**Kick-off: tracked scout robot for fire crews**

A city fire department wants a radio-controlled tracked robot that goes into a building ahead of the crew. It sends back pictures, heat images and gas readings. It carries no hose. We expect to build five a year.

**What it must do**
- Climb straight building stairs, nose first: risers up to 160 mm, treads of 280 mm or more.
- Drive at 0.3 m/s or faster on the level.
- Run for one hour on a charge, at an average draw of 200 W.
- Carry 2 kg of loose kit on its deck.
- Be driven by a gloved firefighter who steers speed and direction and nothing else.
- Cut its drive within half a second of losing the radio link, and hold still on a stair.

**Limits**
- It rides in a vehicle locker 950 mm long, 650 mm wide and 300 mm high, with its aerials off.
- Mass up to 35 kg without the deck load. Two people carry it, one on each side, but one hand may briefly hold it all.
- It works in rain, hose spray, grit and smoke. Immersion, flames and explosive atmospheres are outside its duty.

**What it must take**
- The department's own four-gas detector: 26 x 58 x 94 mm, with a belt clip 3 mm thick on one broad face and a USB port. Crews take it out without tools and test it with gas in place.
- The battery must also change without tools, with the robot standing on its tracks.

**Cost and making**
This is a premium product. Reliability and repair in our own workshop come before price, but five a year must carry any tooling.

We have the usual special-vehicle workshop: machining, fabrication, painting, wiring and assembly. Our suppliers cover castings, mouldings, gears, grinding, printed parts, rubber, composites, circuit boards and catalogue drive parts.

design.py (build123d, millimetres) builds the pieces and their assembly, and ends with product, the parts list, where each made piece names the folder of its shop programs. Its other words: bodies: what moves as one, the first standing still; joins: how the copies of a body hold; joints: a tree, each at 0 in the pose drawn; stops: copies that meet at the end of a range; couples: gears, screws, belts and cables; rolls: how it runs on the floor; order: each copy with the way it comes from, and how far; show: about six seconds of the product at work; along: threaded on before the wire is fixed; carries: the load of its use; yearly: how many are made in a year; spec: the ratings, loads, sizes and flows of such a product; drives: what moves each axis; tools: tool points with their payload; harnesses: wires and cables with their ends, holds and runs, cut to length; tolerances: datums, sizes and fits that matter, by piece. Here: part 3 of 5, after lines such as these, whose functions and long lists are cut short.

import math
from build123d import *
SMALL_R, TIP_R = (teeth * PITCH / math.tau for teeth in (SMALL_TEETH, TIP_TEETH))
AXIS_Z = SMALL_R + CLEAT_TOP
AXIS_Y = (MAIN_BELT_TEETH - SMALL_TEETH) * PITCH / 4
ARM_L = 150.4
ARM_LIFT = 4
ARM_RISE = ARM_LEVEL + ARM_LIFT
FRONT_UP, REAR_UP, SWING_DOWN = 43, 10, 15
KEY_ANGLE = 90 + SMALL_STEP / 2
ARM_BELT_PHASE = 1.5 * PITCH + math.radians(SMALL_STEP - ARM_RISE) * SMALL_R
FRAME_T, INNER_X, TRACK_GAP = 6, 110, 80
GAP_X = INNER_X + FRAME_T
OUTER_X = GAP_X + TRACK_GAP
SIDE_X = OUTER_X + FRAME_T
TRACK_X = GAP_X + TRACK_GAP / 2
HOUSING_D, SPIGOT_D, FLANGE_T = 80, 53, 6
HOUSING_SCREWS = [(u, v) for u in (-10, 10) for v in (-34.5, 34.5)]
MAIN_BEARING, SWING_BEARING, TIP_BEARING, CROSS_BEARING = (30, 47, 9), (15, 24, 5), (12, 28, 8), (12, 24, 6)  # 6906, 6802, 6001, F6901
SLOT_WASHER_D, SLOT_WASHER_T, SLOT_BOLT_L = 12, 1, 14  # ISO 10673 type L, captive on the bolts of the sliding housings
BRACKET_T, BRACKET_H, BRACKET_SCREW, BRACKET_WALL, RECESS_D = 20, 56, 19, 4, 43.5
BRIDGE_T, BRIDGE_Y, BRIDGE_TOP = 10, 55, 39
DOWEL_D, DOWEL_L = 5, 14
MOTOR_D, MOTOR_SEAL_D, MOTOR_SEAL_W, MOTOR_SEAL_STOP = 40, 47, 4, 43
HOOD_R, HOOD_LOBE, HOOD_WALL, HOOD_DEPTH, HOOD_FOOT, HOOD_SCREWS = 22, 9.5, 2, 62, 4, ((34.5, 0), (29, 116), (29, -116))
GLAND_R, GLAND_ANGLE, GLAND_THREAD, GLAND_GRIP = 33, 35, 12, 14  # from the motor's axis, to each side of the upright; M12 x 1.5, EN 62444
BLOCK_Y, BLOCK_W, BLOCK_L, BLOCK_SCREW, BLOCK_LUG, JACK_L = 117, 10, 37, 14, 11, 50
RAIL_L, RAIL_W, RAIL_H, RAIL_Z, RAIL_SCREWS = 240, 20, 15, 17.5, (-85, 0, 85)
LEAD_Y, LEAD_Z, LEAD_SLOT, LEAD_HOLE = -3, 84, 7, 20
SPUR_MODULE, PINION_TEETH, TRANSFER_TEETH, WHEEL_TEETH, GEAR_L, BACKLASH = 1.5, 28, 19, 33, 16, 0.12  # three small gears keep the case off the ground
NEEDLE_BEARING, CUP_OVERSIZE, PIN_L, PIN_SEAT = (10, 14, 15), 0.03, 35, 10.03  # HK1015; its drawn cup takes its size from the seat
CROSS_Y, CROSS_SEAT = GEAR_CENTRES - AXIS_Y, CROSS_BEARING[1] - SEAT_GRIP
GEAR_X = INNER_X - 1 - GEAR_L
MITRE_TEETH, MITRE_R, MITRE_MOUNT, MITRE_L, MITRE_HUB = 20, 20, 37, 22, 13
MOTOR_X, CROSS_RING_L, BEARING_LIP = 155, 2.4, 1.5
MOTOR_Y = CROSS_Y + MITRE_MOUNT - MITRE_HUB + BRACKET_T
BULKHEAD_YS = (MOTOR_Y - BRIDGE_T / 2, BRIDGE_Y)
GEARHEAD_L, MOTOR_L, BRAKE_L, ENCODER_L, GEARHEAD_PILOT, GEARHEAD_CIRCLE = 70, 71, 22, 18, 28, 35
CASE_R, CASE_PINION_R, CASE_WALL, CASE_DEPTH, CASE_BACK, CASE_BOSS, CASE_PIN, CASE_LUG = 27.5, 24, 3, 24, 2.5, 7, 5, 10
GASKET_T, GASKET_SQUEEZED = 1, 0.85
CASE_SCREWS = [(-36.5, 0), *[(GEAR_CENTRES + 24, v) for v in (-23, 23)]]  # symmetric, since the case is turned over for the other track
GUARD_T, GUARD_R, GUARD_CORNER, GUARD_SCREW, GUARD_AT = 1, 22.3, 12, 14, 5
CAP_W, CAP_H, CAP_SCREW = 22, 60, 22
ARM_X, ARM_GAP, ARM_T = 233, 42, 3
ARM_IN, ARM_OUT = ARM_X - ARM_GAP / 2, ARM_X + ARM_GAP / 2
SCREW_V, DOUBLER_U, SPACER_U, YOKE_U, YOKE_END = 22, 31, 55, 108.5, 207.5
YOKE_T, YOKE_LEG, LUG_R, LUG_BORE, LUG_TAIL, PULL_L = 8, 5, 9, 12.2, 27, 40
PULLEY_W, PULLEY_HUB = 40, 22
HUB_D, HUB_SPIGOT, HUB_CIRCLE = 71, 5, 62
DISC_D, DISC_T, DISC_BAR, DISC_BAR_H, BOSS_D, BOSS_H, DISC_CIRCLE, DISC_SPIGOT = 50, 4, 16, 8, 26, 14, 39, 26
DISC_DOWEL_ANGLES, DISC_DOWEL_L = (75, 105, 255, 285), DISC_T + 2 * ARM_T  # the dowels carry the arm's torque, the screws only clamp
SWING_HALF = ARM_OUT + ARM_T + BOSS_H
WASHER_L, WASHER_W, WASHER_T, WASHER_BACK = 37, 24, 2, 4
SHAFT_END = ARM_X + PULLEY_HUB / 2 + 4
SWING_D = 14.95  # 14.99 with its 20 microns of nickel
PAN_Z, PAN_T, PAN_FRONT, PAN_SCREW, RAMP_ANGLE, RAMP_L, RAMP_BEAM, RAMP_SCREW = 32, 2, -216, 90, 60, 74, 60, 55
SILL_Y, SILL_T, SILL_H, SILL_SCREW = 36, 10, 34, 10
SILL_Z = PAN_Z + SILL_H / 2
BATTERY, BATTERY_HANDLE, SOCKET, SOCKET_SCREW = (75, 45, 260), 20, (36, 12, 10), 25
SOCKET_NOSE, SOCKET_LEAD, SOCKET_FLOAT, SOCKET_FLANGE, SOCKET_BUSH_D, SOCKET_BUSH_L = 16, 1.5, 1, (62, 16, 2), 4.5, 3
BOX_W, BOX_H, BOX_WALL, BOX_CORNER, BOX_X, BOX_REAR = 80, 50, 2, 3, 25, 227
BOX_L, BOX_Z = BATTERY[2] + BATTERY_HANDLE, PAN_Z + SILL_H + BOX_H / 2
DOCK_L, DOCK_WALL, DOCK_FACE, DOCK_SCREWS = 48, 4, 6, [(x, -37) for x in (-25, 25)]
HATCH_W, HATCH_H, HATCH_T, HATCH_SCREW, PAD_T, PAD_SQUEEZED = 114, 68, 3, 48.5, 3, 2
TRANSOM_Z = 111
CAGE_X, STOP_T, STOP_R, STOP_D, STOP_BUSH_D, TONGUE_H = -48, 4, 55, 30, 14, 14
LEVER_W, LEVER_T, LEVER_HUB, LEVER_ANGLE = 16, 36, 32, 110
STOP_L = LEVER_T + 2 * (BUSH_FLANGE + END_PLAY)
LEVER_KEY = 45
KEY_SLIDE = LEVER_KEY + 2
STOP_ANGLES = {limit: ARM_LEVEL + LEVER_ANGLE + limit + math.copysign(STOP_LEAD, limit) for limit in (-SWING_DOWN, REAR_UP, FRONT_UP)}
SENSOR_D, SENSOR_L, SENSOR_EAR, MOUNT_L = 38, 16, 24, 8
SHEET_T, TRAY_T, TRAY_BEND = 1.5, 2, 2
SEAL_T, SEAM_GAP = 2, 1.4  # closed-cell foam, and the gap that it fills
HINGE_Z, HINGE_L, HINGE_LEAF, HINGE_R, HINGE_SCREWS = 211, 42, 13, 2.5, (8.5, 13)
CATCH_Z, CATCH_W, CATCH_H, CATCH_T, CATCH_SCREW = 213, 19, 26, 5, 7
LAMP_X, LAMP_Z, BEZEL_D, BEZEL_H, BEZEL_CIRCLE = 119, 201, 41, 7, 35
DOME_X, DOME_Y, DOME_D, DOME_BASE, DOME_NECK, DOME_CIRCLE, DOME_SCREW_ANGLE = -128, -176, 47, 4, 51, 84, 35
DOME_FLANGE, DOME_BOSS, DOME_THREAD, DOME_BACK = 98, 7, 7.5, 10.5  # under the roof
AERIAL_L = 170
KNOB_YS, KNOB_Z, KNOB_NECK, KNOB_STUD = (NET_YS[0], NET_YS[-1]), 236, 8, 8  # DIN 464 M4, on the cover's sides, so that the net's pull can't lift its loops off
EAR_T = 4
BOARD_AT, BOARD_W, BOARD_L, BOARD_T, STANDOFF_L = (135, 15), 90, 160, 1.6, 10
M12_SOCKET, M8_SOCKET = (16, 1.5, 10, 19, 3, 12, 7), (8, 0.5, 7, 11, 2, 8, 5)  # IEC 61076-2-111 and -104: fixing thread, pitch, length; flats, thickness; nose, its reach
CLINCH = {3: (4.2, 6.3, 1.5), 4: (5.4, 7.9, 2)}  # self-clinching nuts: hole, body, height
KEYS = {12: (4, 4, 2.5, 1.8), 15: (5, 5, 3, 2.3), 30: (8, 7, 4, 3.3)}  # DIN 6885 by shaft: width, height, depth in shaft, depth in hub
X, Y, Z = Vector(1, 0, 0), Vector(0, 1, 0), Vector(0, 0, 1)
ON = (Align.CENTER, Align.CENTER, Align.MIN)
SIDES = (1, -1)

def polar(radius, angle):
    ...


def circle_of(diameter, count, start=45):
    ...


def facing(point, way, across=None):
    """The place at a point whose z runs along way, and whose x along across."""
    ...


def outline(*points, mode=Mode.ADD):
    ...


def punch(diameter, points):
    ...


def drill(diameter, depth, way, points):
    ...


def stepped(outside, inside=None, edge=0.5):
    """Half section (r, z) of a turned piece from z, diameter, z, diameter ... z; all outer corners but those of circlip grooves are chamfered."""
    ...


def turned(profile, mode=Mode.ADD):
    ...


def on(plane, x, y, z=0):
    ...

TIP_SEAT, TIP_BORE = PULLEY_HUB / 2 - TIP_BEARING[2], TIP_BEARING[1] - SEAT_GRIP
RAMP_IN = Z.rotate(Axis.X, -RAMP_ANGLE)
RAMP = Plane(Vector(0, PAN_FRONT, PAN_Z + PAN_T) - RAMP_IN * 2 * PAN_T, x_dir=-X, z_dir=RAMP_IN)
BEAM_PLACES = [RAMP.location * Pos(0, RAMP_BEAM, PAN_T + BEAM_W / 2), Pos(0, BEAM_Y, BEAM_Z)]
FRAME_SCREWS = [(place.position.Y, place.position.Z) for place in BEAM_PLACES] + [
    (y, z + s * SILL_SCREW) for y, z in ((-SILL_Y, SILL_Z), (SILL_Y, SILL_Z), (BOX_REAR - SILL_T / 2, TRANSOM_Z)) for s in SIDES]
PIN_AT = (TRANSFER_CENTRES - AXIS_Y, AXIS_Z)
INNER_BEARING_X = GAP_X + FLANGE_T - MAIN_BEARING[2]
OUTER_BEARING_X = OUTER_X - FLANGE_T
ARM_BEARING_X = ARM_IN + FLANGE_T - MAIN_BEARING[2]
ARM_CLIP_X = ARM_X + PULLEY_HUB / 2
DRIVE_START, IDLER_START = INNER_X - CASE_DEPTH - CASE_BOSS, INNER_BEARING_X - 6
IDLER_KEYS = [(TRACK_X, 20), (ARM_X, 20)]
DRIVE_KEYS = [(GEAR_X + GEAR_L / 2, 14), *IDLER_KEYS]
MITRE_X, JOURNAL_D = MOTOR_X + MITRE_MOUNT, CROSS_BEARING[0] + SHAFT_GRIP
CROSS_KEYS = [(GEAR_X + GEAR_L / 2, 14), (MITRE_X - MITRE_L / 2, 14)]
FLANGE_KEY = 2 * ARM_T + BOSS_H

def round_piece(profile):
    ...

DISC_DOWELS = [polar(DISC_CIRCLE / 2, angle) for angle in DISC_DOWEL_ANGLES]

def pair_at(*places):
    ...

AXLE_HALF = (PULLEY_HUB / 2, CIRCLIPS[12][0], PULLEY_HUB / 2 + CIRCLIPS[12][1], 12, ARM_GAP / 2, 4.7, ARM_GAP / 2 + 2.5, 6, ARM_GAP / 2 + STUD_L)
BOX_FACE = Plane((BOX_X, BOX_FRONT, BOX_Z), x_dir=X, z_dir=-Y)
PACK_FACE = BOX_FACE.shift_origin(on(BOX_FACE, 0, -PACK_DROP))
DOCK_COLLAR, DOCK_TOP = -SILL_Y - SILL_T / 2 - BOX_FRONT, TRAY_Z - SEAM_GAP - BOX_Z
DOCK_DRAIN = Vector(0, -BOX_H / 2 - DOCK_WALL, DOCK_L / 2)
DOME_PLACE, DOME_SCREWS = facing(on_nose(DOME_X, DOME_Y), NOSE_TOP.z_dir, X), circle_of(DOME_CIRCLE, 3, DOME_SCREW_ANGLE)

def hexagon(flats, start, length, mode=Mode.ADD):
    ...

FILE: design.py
def make_battery():
    (width, height, length), recess = BATTERY, 7
    with BuildPart() as pack:
        with BuildSketch():
            RectangleRounded(width, height, 4)
        extrude(amount=-length)
        chamfer(pack.edges().group_by(Axis.Z)[-1], 2)
        with BuildSketch(Plane.XZ):  # handle
            with Locations((0, -length)):
                RectangleRounded(width - 4, 2 * BATTERY_HANDLE, 6)
                RectangleRounded(width - 14, 2 * BATTERY_HANDLE - 8, 3, mode=Mode.SUBTRACT)
        extrude(amount=6, both=True)
        Box(SOCKET_FLANGE[0] + 4, SOCKET_FLANGE[1] + 4, 2 * recess, mode=Mode.SUBTRACT)
        Box(SOCKET[0] + 0.4, SOCKET[1] + 0.4, 2 * SOCKET_NOSE + 1, mode=Mode.SUBTRACT)
        chamfer(pack.faces().filter_by(Axis.Z).sort_by(Axis.Z)[-2].inner_wires()[0].edges(), SOCKET_LEAD)
    return pack.part


def make_battery_socket():
    with BuildPart() as socket:
        with Locations((0, 0, -SOCKET_NOSE)):
            Box(SOCKET[0], SOCKET[1], SOCKET_NOSE + SOCKET[2], align=ON)
        chamfer(socket.edges().group_by(Axis.Z)[0], SOCKET_LEAD)
        with BuildSketch():
            RectangleRounded(*SOCKET_FLANGE[:2], 3)
            punch(SOCKET_BUSH_D + 2 * SOCKET_FLOAT, [(s * SOCKET_SCREW, 0) for s in SIDES])
        extrude(amount=-SOCKET_FLANGE[2])
    return socket.part


def make_socket_bush():
    """The screw clamps the bush, and the socket floats under its collar."""
    return round_piece(stepped((0, SOCKET_BUSH_D, SOCKET_FLANGE[2] + 0.2, 10, SOCKET_BUSH_L), (0, 3.1, SOCKET_BUSH_L), 0.1))


def make_dome_camera():
    """It looks up through the roof, whose outer face is z = 0."""
    seat = -SHEET_T - SEAM_GAP
    with BuildPart() as camera:
        turned([(0, -DOME_BACK), (7, -DOME_BACK), (7, seat - 2), (DOME_FLANGE / 2, seat - 2), (DOME_FLANGE / 2, seat), (DOME_NECK / 2, seat), (DOME_NECK / 2, 0),
                (DOME_D / 2 + 0.5, DOME_BASE), (9, DOME_BASE), (9, 9), (0, 9)])
        with Locations((0, 0, 12)):
            Sphere(11)
        with Locations(*[(*p, -DOME_BACK) for p in DOME_SCREWS]):
            Cylinder(DOME_BOSS / 2, DOME_BACK - SHEET_T, align=ON)
        drill(3, DOME_THREAD, -Z, [(*p, -SHEET_T) for p in DOME_SCREWS])
    return camera.part


def make_dome():
    with BuildPart() as dome:
        with Locations((0, 0, -2)):
            Sphere(DOME_D / 2)
            Sphere(DOME_D / 2 - 1.5, mode=Mode.SUBTRACT)
        split(bisect_by=Plane.XY)
    return dome.part


def make_lamp():
    with BuildPart() as lamp:
        turned([(0, 8), (3, 8), (11.5, 0), (21, 0), (21, 6), (14, 6), *[(r, z + dz) for z in (9, 14) for r, dz in ((14, 0), (9, 0), (9, 2.5), (14, 2.5))], (14, 20), (0, 20)])
        drill(3, 6, Z, [(*p, 0) for p in circle_of(BEZEL_CIRCLE, 4)])
    return lamp.part


def make_floor_lamp():
    with BuildPart() as lamp:
        turned(stepped((-12, 8, 0, 15, 9)))
    return lamp.part


def make_floor_lamp_lens():
    with BuildPart() as lens:
        with Locations((0, 0, -2)):
            Sphere(6.5)
        split(bisect_by=Plane.XY)
    return lens.part


def make_aerial():
    """Screws on along z; the rod runs along x."""
    with BuildPart() as aerial:
        Cylinder(4.5, 14, align=ON)
        with Locations(facing((-7, 0, 13), X)):
            Cone(5.5, 4, AERIAL_L, align=ON)
        fillet(aerial.edges().group_by(Axis.X)[-1], 3)
        drill(6.35, 6, Z, [(0, 0, 0)])
    return aerial.part


def make_aerial_socket():
    with BuildPart() as socket:
        turned(stepped((-9, 6.35, 10), edge=0.3))
        hexagon(9.5, -2, 2)
    return socket.part


def make_stop_button():
    with BuildPart() as button:
        turned(stepped((-38, 19, -14, 22, 0, 29, 6, 18, 13, 38, 24), edge=1))
    return button.part


def make_main_switch():
    with BuildPart() as switch:
        turned(stepped((-38, 19, -14, 22, 0, 29, 8), edge=1))
        with BuildSketch():
            SlotOverall(26, 7)
        extrude(amount=22)
    return switch.part


def make_charging_socket():
    with BuildPart() as socket:
        turned(stepped((-16, 16, 0, 20, 8)))
        drill(13, 6, -Z, [(0, 0, 8)])
    return socket.part


def make_grommet(hole, wall, bore):
    """It is laid round its cables, and pushed in with its small lip first."""
    return round_piece(stepped((-2, hole + 2, 0, hole, wall, hole + 4, wall + 2), (-2, bore, wall + 2), 0.6))


def make_tie_mount():
    with BuildPart() as mount:
        Box(16, 16, 1.5, align=ON)
        Box(6, 8, 5, align=ON)
        with Locations((0, 0, 1.5)):
            Box(3.6, 8, 2, align=ON, mode=Mode.SUBTRACT)
    return mount.part


def make_cable_clip():
    """A P-clip: the loop lies along x, 8 from its screw."""
    with BuildPart() as clip:
        with BuildSketch(Plane.YZ):
            outline((-4, 0), (8, 0), (8, 2), (-4, 2))
            with Locations((8, 2.6)):
                Circle(2.6)
                Circle(1.5, mode=Mode.SUBTRACT)
        extrude(amount=4, both=True)
        Hole(1.7)
    return clip.part


def make_rubber_buffer():
    with BuildPart() as buffer:
        turned([(0, -4), (2, -4), (2, 0), (8, 0), (7, 8), (0, 8)])
        fillet(buffer.edges().group_by(Axis.Z)[-1], 3)
    return buffer.part


def make_hinge_leaf(side):
    """About the pin; side 1 has the pin and the outer knuckles."""
    third = HINGE_L / 3
    with BuildPart() as leaf:
        with BuildSketch():
            Circle(HINGE_R)
            outline((-HINGE_R, 0), (1.5 - HINGE_R, 0), (1.5 - HINGE_R, side * HINGE_LEAF), (-HINGE_R, side * HINGE_LEAF))
        extrude(amount=HINGE_L / 2, both=True)
        with Locations(*([(0, 0, 0)] if side > 0 else [(0, 0, third), (0, 0, -third)])):
            Box(2 * HINGE_R + 1, 2 * HINGE_R + 0.6, third + 0.2, mode=Mode.SUBTRACT)
        if side > 0:
            Cylinder(1.25, HINGE_L)
        else:
            Hole(1.27)
        drill(3.4, 2, X, [(-HINGE_R, side * HINGE_SCREWS[0], s * HINGE_SCREWS[1]) for s in SIDES])
    return leaf.part


def make_catch():
    with BuildPart() as catch:
        with BuildSketch():
            RectangleRounded(CATCH_W, CATCH_H, 1.5)
        extrude(amount=CATCH_T)
        chamfer(catch.edges().group_by(Axis.Z)[-1], 0.6)
        drill(3, CATCH_T - 0.4, Z, [(0, s * CATCH_SCREW, 0) for s in SIDES])
    return catch.part


# ---- Pieces

RED, BLACK, SMOKED, YELLOW = "#e3203c paint", "#232325 paint", "#17181b plastic", "#d9de3a plastic"
ALUMINIUM, HARD_ALUMINIUM, SHEET_ALUMINIUM, STAINLESS = "aluminium 6061-T6", "aluminium 7075-T6", "aluminium 5052-H32", "stainless steel 303"
GEARMOTOR = "geared DC motor 24 V 150 W, 10.3 N m at 86 rpm, with planetary gearhead 42 mm 81:1, spring-applied brake 0.4 N m, 500-line encoder and suppression capacitors"
BLIND_MATE = "floating blind-mate socket with two float bushes, two poles of 30 A and two of 10 A"


def made(material, finish, *names):
    return {name: {"folder": name.lower().replace(" ", "_"), "material": material, "finish": finish} for name in names}


def bought(name, material, finish, grams, *threads, **more):
    return {"bought": name, "material": material, "finish": finish, "grams": grams, **({"threads": list(threads)} if threads else {}), **more}


def thread(male, d, pitch, start, end):
    return {"male": male, "d": d, "pitch": pitch, "from": list(start), "to": list(end)}


def axial(male, d, pitch, start, end, at=(0, 0)):
    return thread(male, d, pitch, (*at, start), (*at, end))


PIECES = {
    **made(SHEET_ALUMINIUM, RED, "Tray", "Nose", "Cover"),  # the corners of nose and cover are welded shut and dressed
    **made(SHEET_ALUMINIUM, BLACK, "Belly pan", "Apron", "Battery hatch"),
    **made(SHEET_ALUMINIUM, "aluminium", "Mitre guard"),
    **made("structural steel S355", BLACK, "Bumper", "Bumper web"),
    **made("structural steel S355", RED, "Carrying frame"),
    **made(ALUMINIUM, RED, "Inner frame plate"),
    **made(ALUMINIUM, "#2f2e2d anodised aluminium", "Outer frame plate", "Outer arm plate", "Inner arm plate", "Lamp bezel", "Camera bezel", "Gear case", "Motor hood", "Tension yoke"),
    **made(ALUMINIUM, "aluminium", "Bearing housing", "Motor bracket", "Frame bridge", "Tension block", "Bearing cap", "Arm doubler", "Arm hub", "Arm spacer",
           "Axle lug", "Cross beam", "Cross sill", "Transom", "Battery tube", "Stop plate", "Handle carrier", "Shaft ring", "Shaft sleeve", "Pulley sleeve"),
    **made(HARD_ALUMINIUM, "aluminium", "Drive shaft", "Idler shaft", "Stop lever", "Stop bush"),
    **made(STAINLESS, "stainless steel", "Cross shaft", "Cross ring", "Tip axle"),
    **made("alloy steel 42CrMo4", "nickel", "Swing shaft", "Arm flange"),
    **made("stainless steel 304", "stainless steel", "Axle plate"),
    **made("alloy steel 42CrMo4", "blackened steel", "Spur wheel", "Spur pinion", "Transfer gear"),
    **made(ALUMINIUM, "#6b665c anodised aluminium", "Main pulley", "Arm pulley", "Tip pulley"),
    **made("HDPE", "black plastic", "Slide rail", "Slide shoe"),
    **made("rubber NBR", "black rubber", "Case gasket", "Hood gasket"),
    **made("rubber EPDM", "black rubber", "Lamp gasket", "Camera gasket", "Speaker gasket"),
    **made("TPU", "black rubber", "Stop buffer"),
    **made("foam", "dark grey foam", "Battery pad", "Seam seal", "Guard seal", "Dock seal", "Partition seal", "Front edge seal", "Rear edge seal",
           "Left skirt seal", "Right skirt seal", "Corner seal", "Corner pad", "Lens seal", "Dome seal", "Front camera seal"),
    **made("PA12", "#2c2b2d plastic", "Detector door", "Detector guard", "Grip", "Battery dock"),
    **made("acrylic", SMOKED, "Front panel", "Left band", "Right band", "Short band", "Corner band"),  # smoked like the dome, so the driving camera sees through
    **made("acrylic", "clear", "Camera window", "Lamp window"),
    **made("PET", YELLOW, "Front reflector", "Side reflector", "Nose reflector", "Corner reflector", "Short reflector"),  # prismatic retroreflective sheet
    **made("FR4", "green plastic", "Control board"),
    "Arm track belt": bought("endless polyurethane timing belt 270H200, 12.7 mm pitch, steel cords, with guide ridge and 18 cleats", "TPU", "#e9e8e1 plastic", 215),
    "Main track belt": bought("endless polyurethane timing belt 400H300, 12.7 mm pitch, steel cords, with guide ridge and 20 cleats", "TPU", "#1d2f3a plastic", 420),
    "Gearhead": bought(GEARMOTOR, "steel", "steel", 420, *[axial(False, 4, 0.7, 0, -10, p) for p in circle_of(GEARHEAD_CIRCLE, 4)]),
    "Gearhead shaft": bought(GEARMOTOR, "steel", "steel", 40),
    "Motor": bought(GEARMOTOR, "steel", BLACK, 480),
    "Brake": bought(GEARMOTOR, "steel", "zinc steel", 70),
    "Encoder": bought(GEARMOTOR, "PBT-GF30", "black plastic", 20),
    "Mitre gear": bought("mitre gear, module 2, 20 teeth, case-hardened, hub ground to 30 k6, bore 12 H7 with keyway", "steel", "blackened steel", 105, thread(False, 4, 0.7, (0, 15, 7), (0, 6, 7))),
    "Main bearing inner": bought("ball bearing 6906-2RS 30x47x9", "steel", "steel", 17),
    "Main bearing outer": bought("ball bearing 6906-2RS 30x47x9", "steel", "steel", 30),
    "Cross bearing inner": bought("flanged ball bearing F6901-2RS 12x24x6", "steel", "steel", 4),
    "Cross bearing outer": bought("flanged ball bearing F6901-2RS 12x24x6", "steel", "steel", 8),
    **{f"Swing bearing {ring}": {"bought": "BEARING 6802"} for ring in ("inner", "outer")},
    **{f"Tip bearing {ring}": {"bought": "BEARING 6001"} for ring in ("inner", "outer")},
    "Lip seal": bought("shaft seal DIN 3760 30x40x5 NBR", "rubber NBR", "black rubber", 5),
    "Circlip 30": bought("circlip DIN 471 30x1.5, stainless", "stainless spring steel 301", "stainless steel", 3.3, flexible=True),
    "Circlip 12": bought("circlip DIN 471 12x1, stainless", "stainless spring steel 301", "stainless steel", 0.5, flexible=True),
    "Motor seal": bought("sealing ring 40x47x4 NBR", "rubber NBR", "black rubber", 3),
    "Needle bearing": bought("drawn cup needle bearing HK1015 10x14x15", "steel", "steel", 6),
    "Transfer pin": bought("hardened and ground dowel pin ISO 8734 10 m6 x 35", "bearing steel 100Cr6", "steel", 21),
    "Dowel": {"bought": f"ISO2338 {DOWEL_D}x{DOWEL_L}", "material": "stainless steel 304", "finish": "stainless steel"},
    "Flange dowel": {"bought": f"ISO2338 {DOWEL_D}x{DISC_DOWEL_L}", "material": "stainless steel 304", "finish": "stainless steel"},
    "Slot bolt": bought("hexagon bolt M4x14 with captive washer 12 x 1, ISO 10644, stainless, nylon lock patch", "stainless steel 304", "stainless steel", 2.8,
                        axial(True, 4, 0.7, 0, SLOT_WASHER_T - SLOT_BOLT_L)),
    "Lever bush": bought("flanged polymer plain bearing 25x28x5", "PA6-GF30", "dark grey plastic", 1.5),
    "Sensor mount": bought("rubber bobbin mount 8 x 8 with M3 steel stud and M3 steel insert", "rubber EPDM", "black rubber", 1.5, axial(True, 3, 0.5, 0, -STOP_T), axial(False, 3, 0.5, MOUNT_L, MOUNT_L - 4.5)),
    "Thumb screw": bought("knurled thumb screw DIN 464 M5x16, stainless, nylon lock patch", "stainless steel 303", "stainless steel", 16, axial(True, 5, 0.8, 0, -16)),
    "Net knob": bought("knurled thumb screw DIN 464 M4x8, stainless, nylon lock patch", "stainless steel 303", "stainless steel", 8.5, axial(True, 4, 0.7, 0, -KNOB_STUD)),
    "Deck net": bought("elastic cord net 300 x 220 with four corner loops, 15 N per loop when stretched over kit", "rubber EPDM", "black rubber", 60, flexible=True),
    "Cable gland": {"bought": f"GLAND M{GLAND_THREAD}"},
    "Small cable gland": bought("cable gland M12x1.5 with reducing seal for 2 to 5 mm, IP68", "PA6", "black plastic", 4, axial(True, GLAND_THREAD, 1.5, 0, -8)),
    "Motor socket": bought("bulkhead socket M12 power, four poles, 63 V 12 A, IP67, with O-ring and leads", "brass", "nickel", 20, axial(True, *M12_SOCKET[:2], 0, M12_SOCKET[2])),
    **{name: bought(f"bulkhead socket M8, {poles}, 30 V 3 A, IP67, with O-ring and leads", "brass", "nickel", 5, axial(True, *M8_SOCKET[:2], 0, M8_SOCKET[2]))
       for name, poles in (("Sensor socket", "three poles"), ("Lamp socket", "four poles"), ("Encoder socket", "five poles, screened"))},
    "Socket nut 16": bought("panel nut M16x1.5", "brass", "nickel", 3, axial(False, *M12_SOCKET[:2], 0, 4)),
    "Socket nut 8": bought("panel nut M8x0.5", "brass", "nickel", 1, axial(False, *M8_SOCKET[:2], 0, 2.5)),
    "Drain valve": bought("push-in duckbill drain valve for an 8 hole in 2 sheet", "rubber EPDM", "black rubber", 0.5),
    "End washer": bought("washer ISO 7093 M6, 18 x 1.6, stainless", "stainless steel 304", "stainless steel", 3),
    "Nut M3": {"bought": "ISO4032 M3", "finish": "stainless steel"},
    "Thin nut M8": {"bought": "ISO4035 M8", "finish": "stainless steel"},
    "Nut M6, nylon lock patch": {"bought": "ISO4032 M6", "material": "stainless steel 304", "finish": "stainless steel"},
    "Lock nut M3": {"bought": "ISO10511 M3"},
    "Lock nut M6": {"bought": "ISO7040 M6", "material": "stainless steel 304", "finish": "stainless steel"},
    "Thin nut M5": {"bought": "ISO4035 M5", "material": "stainless steel 304", "finish": "stainless steel"},
    **{f"Clinch nut M{size}": {"bought": f"CLINCH M{size}"} for size in CLINCH},
    "Clinch stud": {"bought": "STUD M3x12"},
    "Standoff": {"bought": f"STANDOFF M3x{STANDOFF_L}"},
    "Angle sensor": bought("hollow-shaft potentiometer 10 k, bore 15, IP65", "PBT-GF30", "blue plastic", 30),
    "Angle sensor rotor": bought("hollow-shaft potentiometer 10 k, bore 15, IP65", "aluminium", "aluminium", 10, thread(False, 4, 0.7, (12, 0, SENSOR_L + 4), (7.5, 0, SENSOR_L + 4))),
    "Battery": bought("slide-in lithium-ion battery pack 25.9 V 10 Ah with BMS protection, 20 A fuse, 5 A charging fuse, thermistor and blind-mate plug", "ABS", "#1f6f7a plastic", 1600),
    "Battery socket": bought(BLIND_MATE, "PBT-GF30", "black plastic", 18),
    "Socket bush": bought(BLIND_MATE, "stainless steel 303", "stainless steel", 0.6),
    "Computer": bought("fanless computer 12 V 10 W with ten USB ports, Ethernet, RS-232 port and loudspeaker output", "aluminium", "dark grey paint", 380),
    "Radio": bought("wireless LAN radio 12 V 5 W with supply socket, Ethernet and two SMA aerial sockets", "aluminium", "light grey paint", 110),
    "Motor driver": bought("dual DC motor driver 34 V, 2 x 15 A, with encoder inputs and 5 V serial port", "aluminium", "blue paint", 90),
    "Inertial sensor": bought("inertial sensor, 9 axes, USB 5 V 0.2 W", "ABS", "orange plastic", 15),
    "Camera": bought("wide-angle USB camera 5 V 0.6 W", "ABS", "black plastic", 20),
    "Thermal camera": bought("thermal and visible USB camera 160 x 120, 5 V 0.8 W", "ABS", "black plastic", 30),
    "Loudspeaker": bought("loudspeaker 8 ohm 2 W, waterproof", "ABS", "black plastic", 20),
    "Microphone": bought("self-adhesive USB microphone bar 5 V 0.1 W, waterproof", "ASA", "black plastic", 10),
    "Gas detector": bought("four-gas detector (O2, CO, H2S, flammable) with belt clip and USB port, 5 V 0.5 W", "ABS", "yellow plastic", 130),
    "Dome camera": bought("pan-tilt dome camera, USB 5 V 1.5 W", "aluminium", "aluminium", 80, *[axial(False, 3, 0.5, -SHEET_T, -SHEET_T - DOME_THREAD, p) for p in DOME_SCREWS]),
    "Dome": bought("pan-tilt dome camera, USB 5 V 1.5 W", "PC", "#10244e plastic", 6),
    "Lamp": bought("LED lamp 24 V 3 W with reflector and driver", "aluminium", BLACK, 30, *[axial(False, 3, 0.5, 0, 6, p) for p in circle_of(BEZEL_CIRCLE, 4)]),
    "Floor lamp": bought("LED bolt lamp 24 V 1 W, M8", "aluminium", BLACK, 6, axial(True, 8, 1.25, 0, -12)),
    "Floor lamp lens": bought("LED bolt lamp 24 V 1 W, M8", "PC", "#d8dcd8 plastic", 1),
    "Aerial": bought("dipole aerial 2.4 and 5 GHz with SMA elbow", "ASA", "white plastic", 20, axial(False, 6.35, 0.706, 0, 6)),
    "Aerial socket": bought("SMA bulkhead socket", "brass", "nickel", 4, axial(True, 6.35, 0.706, 0, 10)),
    "Aerial nut": bought("SMA panel nut 1/4-36", "brass", "nickel", 0.4, axial(False, 6.35, 0.706, 0, 2)),
    "Stop button": bought("emergency stop button 22 mm, latching, normally closed, 30 V 3 A, IP65", "PC", "red plastic", 40, axial(True, 22, 1, 0, -14)),
    "Main switch": bought("rotary main switch 22 mm, two poles, 32 V 25 A, IP65", "PC", "black plastic", 40, axial(True, 22, 1, 0, -14)),
    "Charging socket": bought("charging socket 16 mm, two poles, 30 V 5 A, IP65", "brass", "nickel", 14, axial(True, 16, 1, 0, -12)),

    "Panel nut 22": bought("panel nut M22x1", "PA6-GF30", "black plastic", 2, axial(False, 22, 1, 0, 5)),
    "Panel nut 16": bought("panel nut M16x1", "brass", "nickel", 3, axial(False, 16, 1, 0, 3)),
    "Frame grommet": bought("split rubber grommet for a 20 hole in 6 plate, bore 16", "rubber EPDM", "black rubber", 2),
    "Partition grommet": bought("split sealing grommet for a 16 hole in a 3 wall and one 3 mm cable", "rubber EPDM", "black rubber", 2),
    "Tie mount": bought("self-adhesive cable tie mount 16 x 16", "PA6", "white plastic", 0.7),
    "Cable clip": bought("P-clip 3 mm", "PA6", "black plastic", 0.4),
    "Rubber buffer": bought("rubber buffer 16 x 8 with M4 steel stud", "rubber EPDM", "black rubber", 3, axial(True, 4, 0.7, 0, -4)),
    "Hinge fixed leaf": bought("torque hinge 42 x 26, 0.3 N m, stainless", "stainless steel 304", "stainless steel", 9),
    "Hinge door leaf": bought("torque hinge 42 x 26, 0.3 N m, stainless", "stainless steel 304", "stainless steel", 7),
    "Magnetic catch": bought("magnetic catch block 19 x 26 in a stainless case", "stainless steel 430", "stainless steel", 12, *[axial(False, 3, 0.5, 0, CATCH_T - 0.4, (0, s * CATCH_SCREW)) for s in SIDES]),
}
PIECES["Tip axle"]["threads"] = [axial(True, 6, 1, s * AXLE_HALF[-1], s * AXLE_HALF[-3]) for s in SIDES]
LOCK, PATCH = ", thread lock", ", nylon lock patch"  # a patch where liquid lock would crack acrylic and ABS, and on screws that are set again
SCREW_STANDARDS = {"Cap screw": "ISO4762 M", "Button screw": "ISO7380 M", "Hex bolt": "ISO4017 M", "Set screw": "ISO4026 M", "Tapping screw": "TAPPING "}


# ---- Where each copy sits, in the order of assembly

PLACES, BODIES, JOINS, ORDER = {}, {"chassis": []}, [], []
OPEN_GROUPS = [ORDER]
SIDE_NAME, END_NAME = {1: "left", -1: "right"}, {-1: "front", 1: "rear"}
ENDS = (-1, 1)


def copy(name, place, body="chassis"):
    PLACES.setdefault(name, []).append(place)
    BODIES.setdefault(body, []).append(f"{name}-{len(PLACES[name])}")
    return BODIES[body][-1]


def step(copies, way=None, travel=30, aside=None):
    way_in = {"path": [list(way * travel), list(aside)]} if aside else {"from": list(way), "travel": travel} if way else {}
    OPEN_GROUPS[-1].append({"put": list(copies), **way_in})


def put(name, place, way=None, travel=30, body="chassis", **joins):
    """Places one copy as a step of its own; press=, glue= and the like name what it is joined to."""
    new = copy(name, place, body)
    step([new], way, travel)
    JOINS.extend([new, other, how] for how, other in joins.items())
    return new


def dowel(point, out, member):
    """Pressed into the end of a cross member, it stands out by a frame plate's thickness."""
    put("Dowel", facing(Vector(point) + out * FRAME_T, -out), out, 10, press=member)


def screws(kind, d, length, out, points, body="chassis", across=None, travel=None, lock=LOCK):
    """Screws whose heads look along out."""
    standard = f"{SCREW_STANDARDS[kind]}{d}x{length}"
    name = f"{kind} {standard.split()[1]}" + lock * (kind != "Tapping screw")
    PIECES[name] = {"bought": standard, "material": "stainless steel 304", "finish": "stainless steel"}
    step([copy(name, facing(point, out, across), body) for point in points], out, travel or length + 1)


def clinch(size, out, points, sheet):
    nuts = [copy(f"Clinch nut M{size}", facing(point, out)) for point in points]
    step(nuts, out, 10)
    JOINS.extend([nut, sheet, "press"] for nut in nuts)


def key(shaft, length, centre, along, up, body, form="A", **way_in):
    width, height, depth, _ = KEYS[shaft]
    name, material = f"Key {width}x{height}x{length}", "stainless steel 316" if shaft > 20 else "steel C45"
    PIECES[name] = bought(f"parallel key DIN 6885 {form} {width}x{height}x{length}", material, "steel", round(0.007 * width * height * length, 1))
    new = copy(name, facing(Vector(centre) + up * (shaft / 2 - depth), up, along), body)
    OPEN_GROUPS[-1].append({"put": [new], **(way_in or {"from": list(up), "travel": height + 1})})


def bearing(kind, place, way, travel, inner_body, outer_body, seat):
    """The outer ring is pressed into its seat. Inner rings are push fits, except on the cross shafts' inner journals and the mitre gears."""
    inner, outer = copy(f"{kind} bearing inner", place, inner_body), copy(f"{kind} bearing outer", place, outer_body)
    step([inner, outer], way, travel)
    JOINS.append([outer, seat, "press"])
    return inner


def lay_belt(name, place, body):
    """The endless belt is laid round its two loose pulleys, and goes on with them."""
    belt = copy(name, place, body)
    OPEN_GROUPS[-1].append({"put": [belt], "in_place": "wound"})
    return belt


def begin(name):
    OPEN_GROUPS[-1].append({"group": name, "steps": []})
    OPEN_GROUPS.append(OPEN_GROUPS[-1][-1]["steps"])


def fit_group(way, travel, aside=None):
    OPEN_GROUPS.pop()
    step(["@" + OPEN_GROUPS[-1][-1]["group"]], way, travel, aside)


def upright(angle):
    """The direction at an angle from +y toward +z."""
    return Vector(0, *polar(1, angle))


def arm_way(end, angle=0):
    """The direction at an angle above the centre line of that end's arms."""
    u, v = polar(1, ARM_RISE + angle)
    return Vector(0, end * u, v)


def on_axis(end, x, y=0, z=0):
    return Vector(x, end * AXIS_Y + y, AXIS_Z + z)


def on_arm(end, x, u=0, v=0):
    return on_axis(end, x) + arm_way(end) * u + arm_way(end, 90) * v


def side_plate(side, x, thickness, y=0, z=0):
    """The place of a flat piece that stands along the robot from x outward."""
    return facing((side * (x + thickness / 2) - thickness / 2, y, z), X, Y)


def axle_body(side, end):
    return f"{SIDE_NAME[side]} {'track' if end < 0 else 'idler'}"


def tip_body(side, end):
    return f"{END_NAME[end]} {SIDE_NAME[side]} tip"


def swing_body(end):
    return f"{END_NAME[end]} swing"


JOINTS, COUPLES, DRIVES, STOPS, GLANDS, SOCKETS = [], [], [], [], {}, {}


def hinge(body, base, at, axis, **more):
    JOINTS.append({"name": body, "type": "hinge", "on": base, "moves": body, "at": list(at), "axis": list(axis), **more})


def build_centre_frame():
    put("Inner frame plate", side_plate(1, INNER_X, FRAME_T))
    for end in ENDS:
        begin(f"{END_NAME[end]} sill")
        sill = put("Cross sill", facing((0, end * SILL_Y + SILL_T / 2, SILL_Z), -Y, X))
        for s in SIDES:
            dowel((s * INNER_X, end * SILL_Y, SILL_Z), s * X, sill)
        fit_group(-X, 30)
    step([copy("Cross beam", place) for place in BEAM_PLACES], -X)
    put("Transom", facing((0, BOX_REAR, 0), -Y, X), -X)
    screws("Button screw", 5, 16, X, [(GAP_X, y, z) for y, z in FRAME_SCREWS])
    put("Inner frame plate", side_plate(-1, INNER_X, FRAME_T), -X)
    screws("Button screw", 5, 16, -X, [(-GAP_X, y, z) for y, z in FRAME_SCREWS])


def build_battery_box():
    tube = put("Battery tube", BOX_FACE.location, Y, BOX_L + 5, glue="Transom-1")
    begin("dock")
    JOINS.append([put("Battery dock", BOX_FACE.location), tube, "glue"])
    put("Drain valve", Pos(on(BOX_FACE, *DOCK_DRAIN)), -Z, 10, snap="Battery dock-1")
    begin("socket")  # its leads are soldered on first
    step([copy("Battery socket", PACK_FACE.location), *[copy("Socket bush", facing(on(PACK_FACE, s * SOCKET_SCREW, 0), Y)) for s in SIDES]])
    fit_group(Y, 30)
    screws("Tapping screw", 2.9, 13, Y, [on(PACK_FACE, s * SOCKET_SCREW, 0, -SOCKET_BUSH_L) for s in SIDES])
    fit_group(-Y, SOCKET_NOSE + 2, Z * 100)
    screws("Button screw", 4, 16, -Y, [on(BOX_FACE, *p, DOCK_FACE - DOCK_COLLAR) for p in DOCK_SCREWS])


def dress_frame_plate(side, plate, face, into):
    """Tensioner, housings, bearings and rail on the face of a frame plate that looks into the track. Gives the cross bearing's inner ring."""
    x, behind = side * face, side * face - into.X * FRAME_T
    jack = Vector((x + behind) / 2, 0, AXIS_Z)
    begin(f"{plate} tensioner")
    put("Tension block", facing((x, BLOCK_Y, AXIS_Z), into.X * Y, Z))
    put("Thin nut M5", facing(jack + Y * (BLOCK_Y - BLOCK_W / 2), -Y, Z), -Y, 10)
    screws("Hex bolt", 5, JACK_L, -Y, [jack + Y * (AXIS_Y - SPIGOT_D / 2 - JACK_L)], across=Z, lock="")
    fit_group(into, 12)
    screws("Button screw", 4, 12, -into, [(behind, BLOCK_Y, AXIS_Z + s * BLOCK_SCREW) for s in SIDES])
    for end in ENDS:
        housing = put("Bearing housing", facing(on_axis(end, x), into, Y), into, 15)
        heads = [on_axis(end, behind, u, v) for u, v in HOUSING_SCREWS]
        if end < 0:
            screws("Button screw", 4, 12, -into, heads)
        else:  # their washers bridge the slots, and an open spanner frees them with arms and pan in place
            step([copy("Slot bolt", facing(head, -into)) for head in heads], -into, SLOT_BOLT_L)
        bearing("Main", facing(on_axis(end, x) + into * (FLANGE_T - MAIN_BEARING[2]), into), into, 15, axle_body(side, end), "chassis", housing)
    ring = bearing("Cross", facing(Vector(x, CROSS_Y, AXIS_Z) + into * BEARING_LIP, -into), into, 10, f"{SIDE_NAME[side]} cross shaft", "chassis", plate)
    put("Slide rail", facing((x, 0, RAIL_Z), into, Y), into)
    screws("Cap screw", 4, 25, into, [Vector(x, y, RAIL_Z) + into * RAIL_W for y in RAIL_SCREWS])
    put("Guard seal", facing(Vector(x, MOTOR_Y, AXIS_Z) + into * SEAL_T / 2, into, -Y), into, 10, glue=plate)
    return ring


def meshed(angle, teeth, mate):
    """The way of a gap of the next gear toward the rear, for a gear with a gap at this angle."""
    return 180 - (angle * teeth / 360 + 0.5) * 360 / mate


def hood_plane(side, lobe=0):
    """On the frame bridge's rear face; x points up from the motor's axis, or to the outer (1) or inner (-1) gland."""
    up, out = polar(1, lobe * GLAND_ANGLE)
    return Plane((side * MOTOR_X, BRIDGE_Y + BRIDGE_T / 2, AXIS_Z), x_dir=(side * out, 0, up), z_dir=Y)


def build_track(side):
    out, name = side * X, SIDE_NAME[side]
    track, transfer, cross, motor = axle_body(side, -1), f"{name} transfer gear", f"{name} cross shaft", f"{name} motor shaft"
    on_cross = lambda x: Vector(side * x, CROSS_Y, AXIS_Z)
    on_motor = lambda y: Vector(side * MOTOR_X, MOTOR_Y + y, AXIS_Z)
    transfer_angle = meshed(KEY_ANGLE, WHEEL_TEETH, TRANSFER_TEETH)
    cross_angle = meshed(transfer_angle, TRANSFER_TEETH, PINION_TEETH)
    u, v = polar(1, cross_angle - 180 / MITRE_TEETH)
    up, cross_up, motor_up = upright(KEY_ANGLE), upright(cross_angle), Vector(side * u, 0, v)
    bulkhead_screws = lambda x: [(side * x, y, AXIS_Z + s * BRACKET_SCREW) for y in BULKHEAD_YS for s in SIDES]
    plate = f"Inner frame plate-{SIDES.index(side) + 1}"
    inner = dress_frame_plate(side, plate, GAP_X, out)

    begin(f"{name} gearmotor")
    shaft, stator = copy("Gearhead shaft", facing(on_motor(0), -Y, motor_up), motor), copy("Gearhead", facing(on_motor(0), -Y, X))
    step([stator, shaft, copy("Motor", facing(on_motor(GEARHEAD_L), Y)), copy("Brake", facing(on_motor(GEARHEAD_L + MOTOR_L), Y)),
          copy("Encoder", facing(on_motor(GEARHEAD_L + MOTOR_L + BRAKE_L), Y))])
    bridge = put("Frame bridge", facing((side * TRACK_X, BRIDGE_Y + side * BRIDGE_T / 2, AXIS_Z), -side * Y, out), -Y, 140)
    hood = hood_plane(side)
    put("Motor seal", hood.offset(-MOTOR_SEAL_W).location, Y, 75, press=bridge)
    for lead, kind, lobe in (("motor", "Cable gland", 1), ("encoder", "Small cable gland", -1)):
        GLANDS[f"{name} {lead}"] = put(kind, facing(on(hood_plane(side, lobe), GLAND_R, 0, -BRIDGE_T), -Y), -Y, 12)
    put("Hood gasket", hood.location, Y, 70)
    put("Motor hood", hood.offset(GASKET_SQUEEZED).location, Y, 70)
    screws("Cap screw", 3, 12, Y, [on(hood, *polar(*p), GASKET_SQUEEZED + HOOD_FOOT) for p in HOOD_SCREWS])
    bracket = put("Motor bracket", facing((side * TRACK_X, MOTOR_Y, AXIS_Z), -Y, out), -Y, 35)
    screws("Button screw", 4, 12, -Y, [on_motor(-BRACKET_WALL) + Vector(a, 0, b) for a, b in circle_of(GEARHEAD_CIRCLE, 4)])
    key(12, 14, on_motor(-21), Y, motor_up, motor)
    begin(f"{name} driving mitre")
    driver = put("Mitre gear", facing(on_motor(MITRE_HUB - BRACKET_T), -Y, motor_up), body=motor)
    JOINS.append([bearing("Main", facing(on_motor(-BRACKET_T), Y), Y, 20, motor, "chassis", bracket), driver, "press"])
    fit_group(-Y, 30)
    for s in SIDES:
        for y, member in zip(BULKHEAD_YS, (bracket, bridge)):
            dowel((side * TRACK_X + s * TRACK_GAP / 2, y, AXIS_Z), s * X, member)
    fit_group(out, 90)
    screws("Button screw", 5, 16, -out, bulkhead_screws(INNER_X))
    put("Frame grommet", facing((side * GAP_X, LEAD_Y, LEAD_Z), -out), -out, 12, snap=plate)

    begin(cross)
    cross_shaft = put("Cross shaft", facing(on_cross(0), out, cross_up), body=cross)
    key(12, CROSS_KEYS[1][1], on_cross(CROSS_KEYS[1][0]), X, cross_up, cross)
    place = facing(on_cross(MITRE_X), -out, cross_up)
    mitre = put("Mitre gear", place, out, 35, cross)
    screws("Set screw", 4, 8, Plane(place).y_dir, [on(Plane(place), 0, 14, 7)], cross)
    put("Cross ring", facing(on_cross(MITRE_X), out), out, 12, cross)
    fit_group(out, 100)
    put("Mitre guard", facing((side * TRACK_X, MOTOR_Y, AXIS_Z), -Y, out), out, 90)
    for s in SIDES:
        screws("Button screw", 3, 6, s * Z, [(side * TRACK_X + k * GUARD_SCREW, MOTOR_Y - GUARD_AT, AXIS_Z + s * (BRACKET_H / 2 + GUARD_T)) for k in SIDES])

    shafts = {}
    for end in ENDS:
        body, start = axle_body(side, end), DRIVE_START if end < 0 else IDLER_START
        begin(f"{body} shaft")
        shafts[end] = put("Drive shaft" if end < 0 else "Idler shaft", facing(on_axis(end, 0), out, up), body=body)
        for x, way in ((start, -out), (SHAFT_END, out)):
            bearing("Swing", facing(on_axis(end, side * x), -way), way, 10, swing_body(end), body, shafts[end])
        fit_group(out, 45)
        put("Pulley sleeve", facing(on_axis(end, side * (GAP_X + FLANGE_T)), out), out, 130, body)
        key(30, IDLER_KEYS[0][1], on_axis(end, side * TRACK_X), X, up, body)
    begin(f"{name} belt")
    pulleys = {end: copy("Main pulley", facing(on_axis(end, side * TRACK_X), out, up), axle_body(side, end)) for end in ENDS}
    step(pulleys.values())
    belt = lay_belt("Main track belt", facing(on_axis(-1, side * TRACK_X), X, Y), "chassis")
    fit_group(out, 135)
    for end in ENDS:
        put("Pulley sleeve", facing(on_axis(end, side * OUTER_BEARING_X), -out), out, 85, axle_body(side, end))

    begin(f"{name} outer frame")
    dress_frame_plate(side, put("Outer frame plate", side_plate(side, OUTER_X, FRAME_T)), OUTER_X, -out)
    fit_group(out, 85)
    screws("Button screw", 5, 16, out, bulkhead_screws(SIDE_X))
    put("Bearing cap", side_plate(side, SIDE_X, ARM_T, CROSS_Y, AXIS_Z), out)
    screws("Button screw", 4, 8, out, [on_cross(SIDE_X + ARM_T) + s * CAP_SCREW * Z for s in SIDES])
    JOINS.append([inner, cross_shaft, "press"])

    put("Circlip 30", facing(on_axis(1, side * INNER_BEARING_X), -out, up), -out, 10, axle_body(side, 1), snap=shafts[1])
    put("Shaft ring", facing(on_axis(-1, side * INNER_BEARING_X), -out), -out, 40, track)
    key(30, DRIVE_KEYS[0][1], on_axis(-1, side * DRIVE_KEYS[0][0]), X, up, track)
    wheel = put("Spur wheel", facing(on_axis(-1, side * GEAR_X), out, up), -out, 35, track)
    put("Circlip 30", facing(on_axis(-1, side * GEAR_X), -out, -up), -out, 20, track, snap=shafts[-1])
    put("Cross ring", facing(on_cross(GEAR_X + GEAR_L), out), -out, 25, cross)
    key(12, CROSS_KEYS[0][1], on_cross(CROSS_KEYS[0][0]), X, cross_up, cross)
    pinion = put("Spur pinion", facing(on_cross(GEAR_X), out, cross_up), -out, 25, cross)
    put("Circlip 12", facing(on_cross(GEAR_X), -out, -cross_up), -out, 10, cross, snap=cross_shaft)
    put("Transfer pin", facing((side * GAP_X, *PIN_AT), -out), -out, 30, press=plate)
    place = facing((side * GEAR_X, *PIN_AT), out, upright(transfer_angle))
    begin(transfer)
    middle = put("Transfer gear", place, body=transfer)
    put("Needle bearing", place * Pos(0, 0, (GEAR_L - NEEDLE_BEARING[2]) / 2), out, 20, transfer, press=middle)
    fit_group(-out, 35)
    case_face = INNER_X - GASKET_SQUEEZED
    put("Case gasket", facing(on_axis(-1, side * INNER_X), -out, Y), -out)
    begin(f"{name} gear case")
    case = put("Gear case", facing(on_axis(-1, side * case_face), -out, Y))
    put("Lip seal", facing(on_axis(-1, side * (case_face - CASE_DEPTH)), -out), out, press=case)
    fit_group(-out, 35)
    screws("Cap screw", 4, 16, -out, [on_axis(-1, side * (case_face - CASE_LUG), a, b) for a, b in CASE_SCREWS], travel=45)

    for end in ENDS:
        hinge(axle_body(side, end), "chassis", on_axis(end, side * TRACK_X), X)
    hinge(transfer, "chassis", (side * GEAR_X, *PIN_AT), X)
    hinge(cross, "chassis", on_cross(TRACK_X), X)
    hinge(motor, "chassis", on_motor(0), Y)
    COUPLES.extend([{"follows": transfer, "drive": track, "ratio": -WHEEL_TEETH / TRANSFER_TEETH, "between": [middle, wheel]},
                    {"follows": cross, "drive": transfer, "ratio": -TRANSFER_TEETH / PINION_TEETH, "between": [pinion, middle]},
                    {"follows": motor, "drive": cross, "ratio": -side, "between": [driver, mitre]},
                    {"follows": axle_body(side, 1), "drive": track, "between": [pulleys[1], pulleys[-1]], "belt": belt}])
    # 0.177 N m x 81 x 0.72 x 33/28 x 0.91 rated; the driver limits the peak to 11 A; 6940 rpm / 95.5
    DRIVES.append({"joint": track, "by": [stator, shaft], "rated": 11, "peak": 20, "speed": 435, "brake": True})
    return shafts


def dress_arm_plate(end, x, out):
    """The belt's tensioner, inside a plate whose inner face is at x."""
    swing, along = swing_body(end), arm_way(end)
    put("Tension yoke", facing(on_arm(end, x), -out, along), -out, 10, swing)
    screws("Button screw", 4, 10, out, [on_arm(end, x, *p) + out * ARM_T for p in pair_at(YOKE_U)], swing)
    put("Axle lug", facing(on_arm(end, x, ARM_L), -out, along), -out, 10, swing)
    screws("Hex bolt", 4, PULL_L, along, [on_arm(end, x, YOKE_END) - out * YOKE_T / 2], swing, arm_way(end, 90), lock=PATCH)


def clamp_axle(end, x, out):
    at = on_arm(end, x, ARM_L) + out * ARM_T
    put("Axle plate", facing(at, out, arm_way(end)), out, 12, swing_body(end))
    put("Nut M6, nylon lock patch", facing(at + out * WASHER_T, out, arm_way(end, 90)), out, 10, swing_body(end))


def open_arm(side, end, shaft):
    """A sub-crawler without its outer plate."""
    out, along, up = side * X, arm_way(end), upright(KEY_ANGLE)
    swing, axle_side, tip = swing_body(end), axle_body(side, end), tip_body(side, end)
    at = lambda x, u=0, v=0: on_arm(end, side * x, u, v)
    put("Shaft sleeve", facing(at(ARM_BEARING_X), -out), out, 55, axle_side)

    begin(f"{tip} inner plate")
    put("Inner arm plate", facing(at(ARM_IN), -out, along), body=swing)
    hub = put("Arm hub", facing(at(ARM_IN), out, along), out, 10, swing)
    screws("Button screw", 4, 8, -out, [at(ARM_IN - ARM_T, *p) for p in circle_of(HUB_CIRCLE, 4)], swing)
    bearing("Main", facing(at(ARM_BEARING_X), out), out, 12, axle_side, swing, hub)
    put("Slide shoe", facing(at(ARM_IN), out, along), out, 15, swing)
    step([copy("Arm spacer", facing(at(ARM_IN, *p), out), swing) for p in pair_at(SPACER_U)], out, 15)
    screws("Button screw", 4, 12, -out, [at(ARM_IN - ARM_T, *p) for p in pair_at(SPACER_U)], swing)
    dress_arm_plate(end, side * ARM_IN, -out)
    fit_group(out, 55)
    put("Shaft ring", facing(at(ARM_IN + FLANGE_T), out), out, 35, axle_side)
    key(30, IDLER_KEYS[1][1], at(ARM_X), X, up, axle_side)

    begin(f"{tip} belt")
    axle = put("Tip axle", facing(at(ARM_X, ARM_L), out, along), body=swing)
    put("Circlip 12", facing(at(ARM_X - PULLEY_HUB / 2, ARM_L), -out, arm_way(end, 90)), -out, 25, swing, snap=axle)
    begin(tip)
    pulley = put("Tip pulley", facing(at(ARM_X, ARM_L), out, arm_way(end, math.degrees(ARM_BELT_PHASE / TIP_R))), body=tip)
    for s in SIDES:
        bearing("Tip", facing(at(ARM_X + s * TIP_SEAT, ARM_L), s * out), s * out, 15, swing, tip, pulley)
    fit_group(out, 50)
    put("Circlip 12", facing(at(ARM_CLIP_X, ARM_L), out, arm_way(end, 90)), out, 25, swing, snap=axle)
    small = put("Arm pulley", facing(at(ARM_X), out, up), out, 60, axle_side)
    belt = lay_belt("Arm track belt", facing(at(ARM_X), end * X, along), swing)
    fit_group(out, 55)
    put("Circlip 30", facing(at(ARM_CLIP_X), out, -up), out, 25, axle_side, snap=shaft)
    clamp_axle(end, side * ARM_IN, -out)
    hinge(tip, swing, at(ARM_X, ARM_L), X)
    COUPLES.append({"follows": tip, "drive": axle_side, "between": [pulley, small], "belt": belt})  # the arm's own swing turns it too


def close_arm(side, end):
    out, along, swing = side * X, arm_way(end), swing_body(end)
    at = lambda x, u=0, v=0: on_arm(end, side * x, u, v)
    face = ARM_OUT + ARM_T
    put("Slide shoe", facing(at(ARM_OUT), -out, along), out, 20, swing)
    for s in SIDES:
        key(15, FLANGE_KEY, at(SWING_HALF - FLANGE_KEY / 2), X, s * along, swing, "B")
    begin(f"{tip_body(side, end)} outer plate")
    hub = put("Arm flange", facing(at(face), out, along), body=swing)
    for point in DISC_DOWELS:
        put("Flange dowel", facing(at(face + DISC_T, *point), -out), -out, 10, swing, press=hub)
    put("Outer arm plate", facing(at(ARM_OUT), out, along), -out, 10, swing)
    put("Arm doubler", facing(at(ARM_OUT), -out, along), -out, 10, swing)
    screws("Button screw", 4, 10, -out, [at(ARM_OUT - ARM_T, *p) for p in circle_of(DISC_CIRCLE, 4)], swing)
    screws("Button screw", 3, 6, out, [at(face, *p) for p in pair_at(DOUBLER_U)], swing)
    dress_arm_plate(end, side * ARM_OUT, out)
    fit_group(out, 30)
    screws("Button screw", 4, 12, out, [at(face, *p) for p in pair_at(SPACER_U)], swing)
    clamp_axle(end, side * ARM_OUT, out)
    put("End washer", facing(at(SWING_HALF), out), out, 10, swing)
    screws("Hex bolt", 6, 12, out, [at(SWING_HALF + 1.6)], swing)
    screws("Set screw", 4, 5, out.cross(along), [at(face + DISC_BAR_H) + out.cross(along) * 12.5], swing)


def build_swing(end):
    swing, along, over = swing_body(end), arm_way(end), end * X
    limits, middle, half = (-SWING_DOWN, FRONT_UP if end < 0 else REAR_UP), on_axis(end, CAGE_X), STOP_L / 2 + STOP_T
    pads = [middle + arm_way(end, STOP_ANGLES[limit] - ARM_RISE) * STOP_R for limit in limits]
    begin(f"{swing} stops")
    lever, buffers = put("Stop lever", facing(middle, over, along), body=swing), []
    for s, at in zip(SIDES, pads):
        begin(f"{swing} {SIDE_NAME[s]} cheek")
        cheek = put("Stop plate", facing(middle + s * (half - STOP_T / 2) * X, -over, -end * Y))
        put("Lever bush", facing(middle + s * STOP_L / 2 * X, s * X), -s * X, 10, press=cheek)
        bush = put("Stop bush", facing(at - X * STOP_L / 2, X), -s * X, 10)
        buffers.append(put("Stop buffer", facing(at - X * LEVER_T / 2, X), -s * X, 45, glue=bush))
        fit_group(s * X, 50)
    screws("Cap screw", 6, 55, -X, [at - X * half for at in pads], lock="")
    step([copy("Lock nut M6", facing(at + X * half, X)) for at in pads], X, 12)
    sensor = middle - over * (half + MOUNT_L)  # its case floats on rubber, so that the shaft's loads pass it by
    step([copy("Sensor mount", facing(middle - over * half + s * SENSOR_EAR * Y, -over)) for s in SIDES], -over, 10)
    pair = [copy("Angle sensor", facing(sensor, -over, Y)), copy("Angle sensor rotor", facing(sensor, -over, -Z), swing)]
    step(pair, -over, 10)
    fix_sensor = lambda: screws("Button screw", 3, 8, -over, [sensor - over * EAR_T + s * SENSOR_EAR * Y for s in SIDES])
    if end > 0:
        fix_sensor()
    fit_group(end * Y, SILL_T + 0.4, -Z * 110)
    put("Swing shaft", facing(on_axis(end, 0), X, along), X, 2 * SWING_HALF, swing)
    room = {"aside": {name: list(X * LEVER_KEY) for name in pair}} if end < 0 else {}  # the front sensor waits on the shaft until the keys have passed
    for s in SIDES:
        key(15, LEVER_KEY, middle, X, s * along, swing, path=[list(X * KEY_SLIDE), list(s * along * 7), list(-Z * 60)], **room)
    if end < 0:
        fix_sensor()
    for s in SIDES:
        screws("Set screw", 5, 6, s * along, [middle + s * along * 15.5], swing)
    screws("Set screw", 4, 5, -Z, [sensor - over * (SENSOR_L + 4) - Z * (SWING_D / 2 + 5)], swing)
    for side in SIDES:
        close_arm(side, end)
    hinge(swing, "chassis", on_axis(end, 0), over, range=[limit - ARM_LIFT for limit in limits], holds_by="load")
    STOPS.extend({"joint": swing, "at": limit - ARM_LIFT, "between": [lever, buffer]} for limit, buffer in zip(limits, buffers))


def close_bay():
    put("Belly pan", Location(), -Z, 130)
    screws("Button screw", 4, 10, -Z, [(s * PAN_SCREW, end * SILL_Y, PAN_Z - PAN_T) for s in SIDES for end in ENDS])
    screws("Button screw", 4, 10, -RAMP_IN, [on(RAMP, s * RAMP_SCREW, RAMP_BEAM) for s in SIDES])
    screws("Button screw", 4, 10, Y, [(s * PAN_SCREW, BOX_REAR + PAN_T, TRANSOM_Z) for s in SIDES])


def fit_battery():
    """It is changed without tools, with the robot on its tracks."""
    mouth = Plane((BOX_X, BOX_REAR + PAD_SQUEEZED, BOX_Z), x_dir=X, z_dir=Y)
    put("Battery", PACK_FACE.location, Y, BOX_L + 5)
    begin("hatch")
    put("Battery pad", mouth.offset(-PAD_T).location, -Y, 10, glue=put("Battery hatch", mouth.location))
    fit_group(Y, 20)
    step([copy("Thumb screw", mouth.location * Pos(s * HATCH_SCREW, 0, HATCH_T)) for s in SIDES], Y, 20)
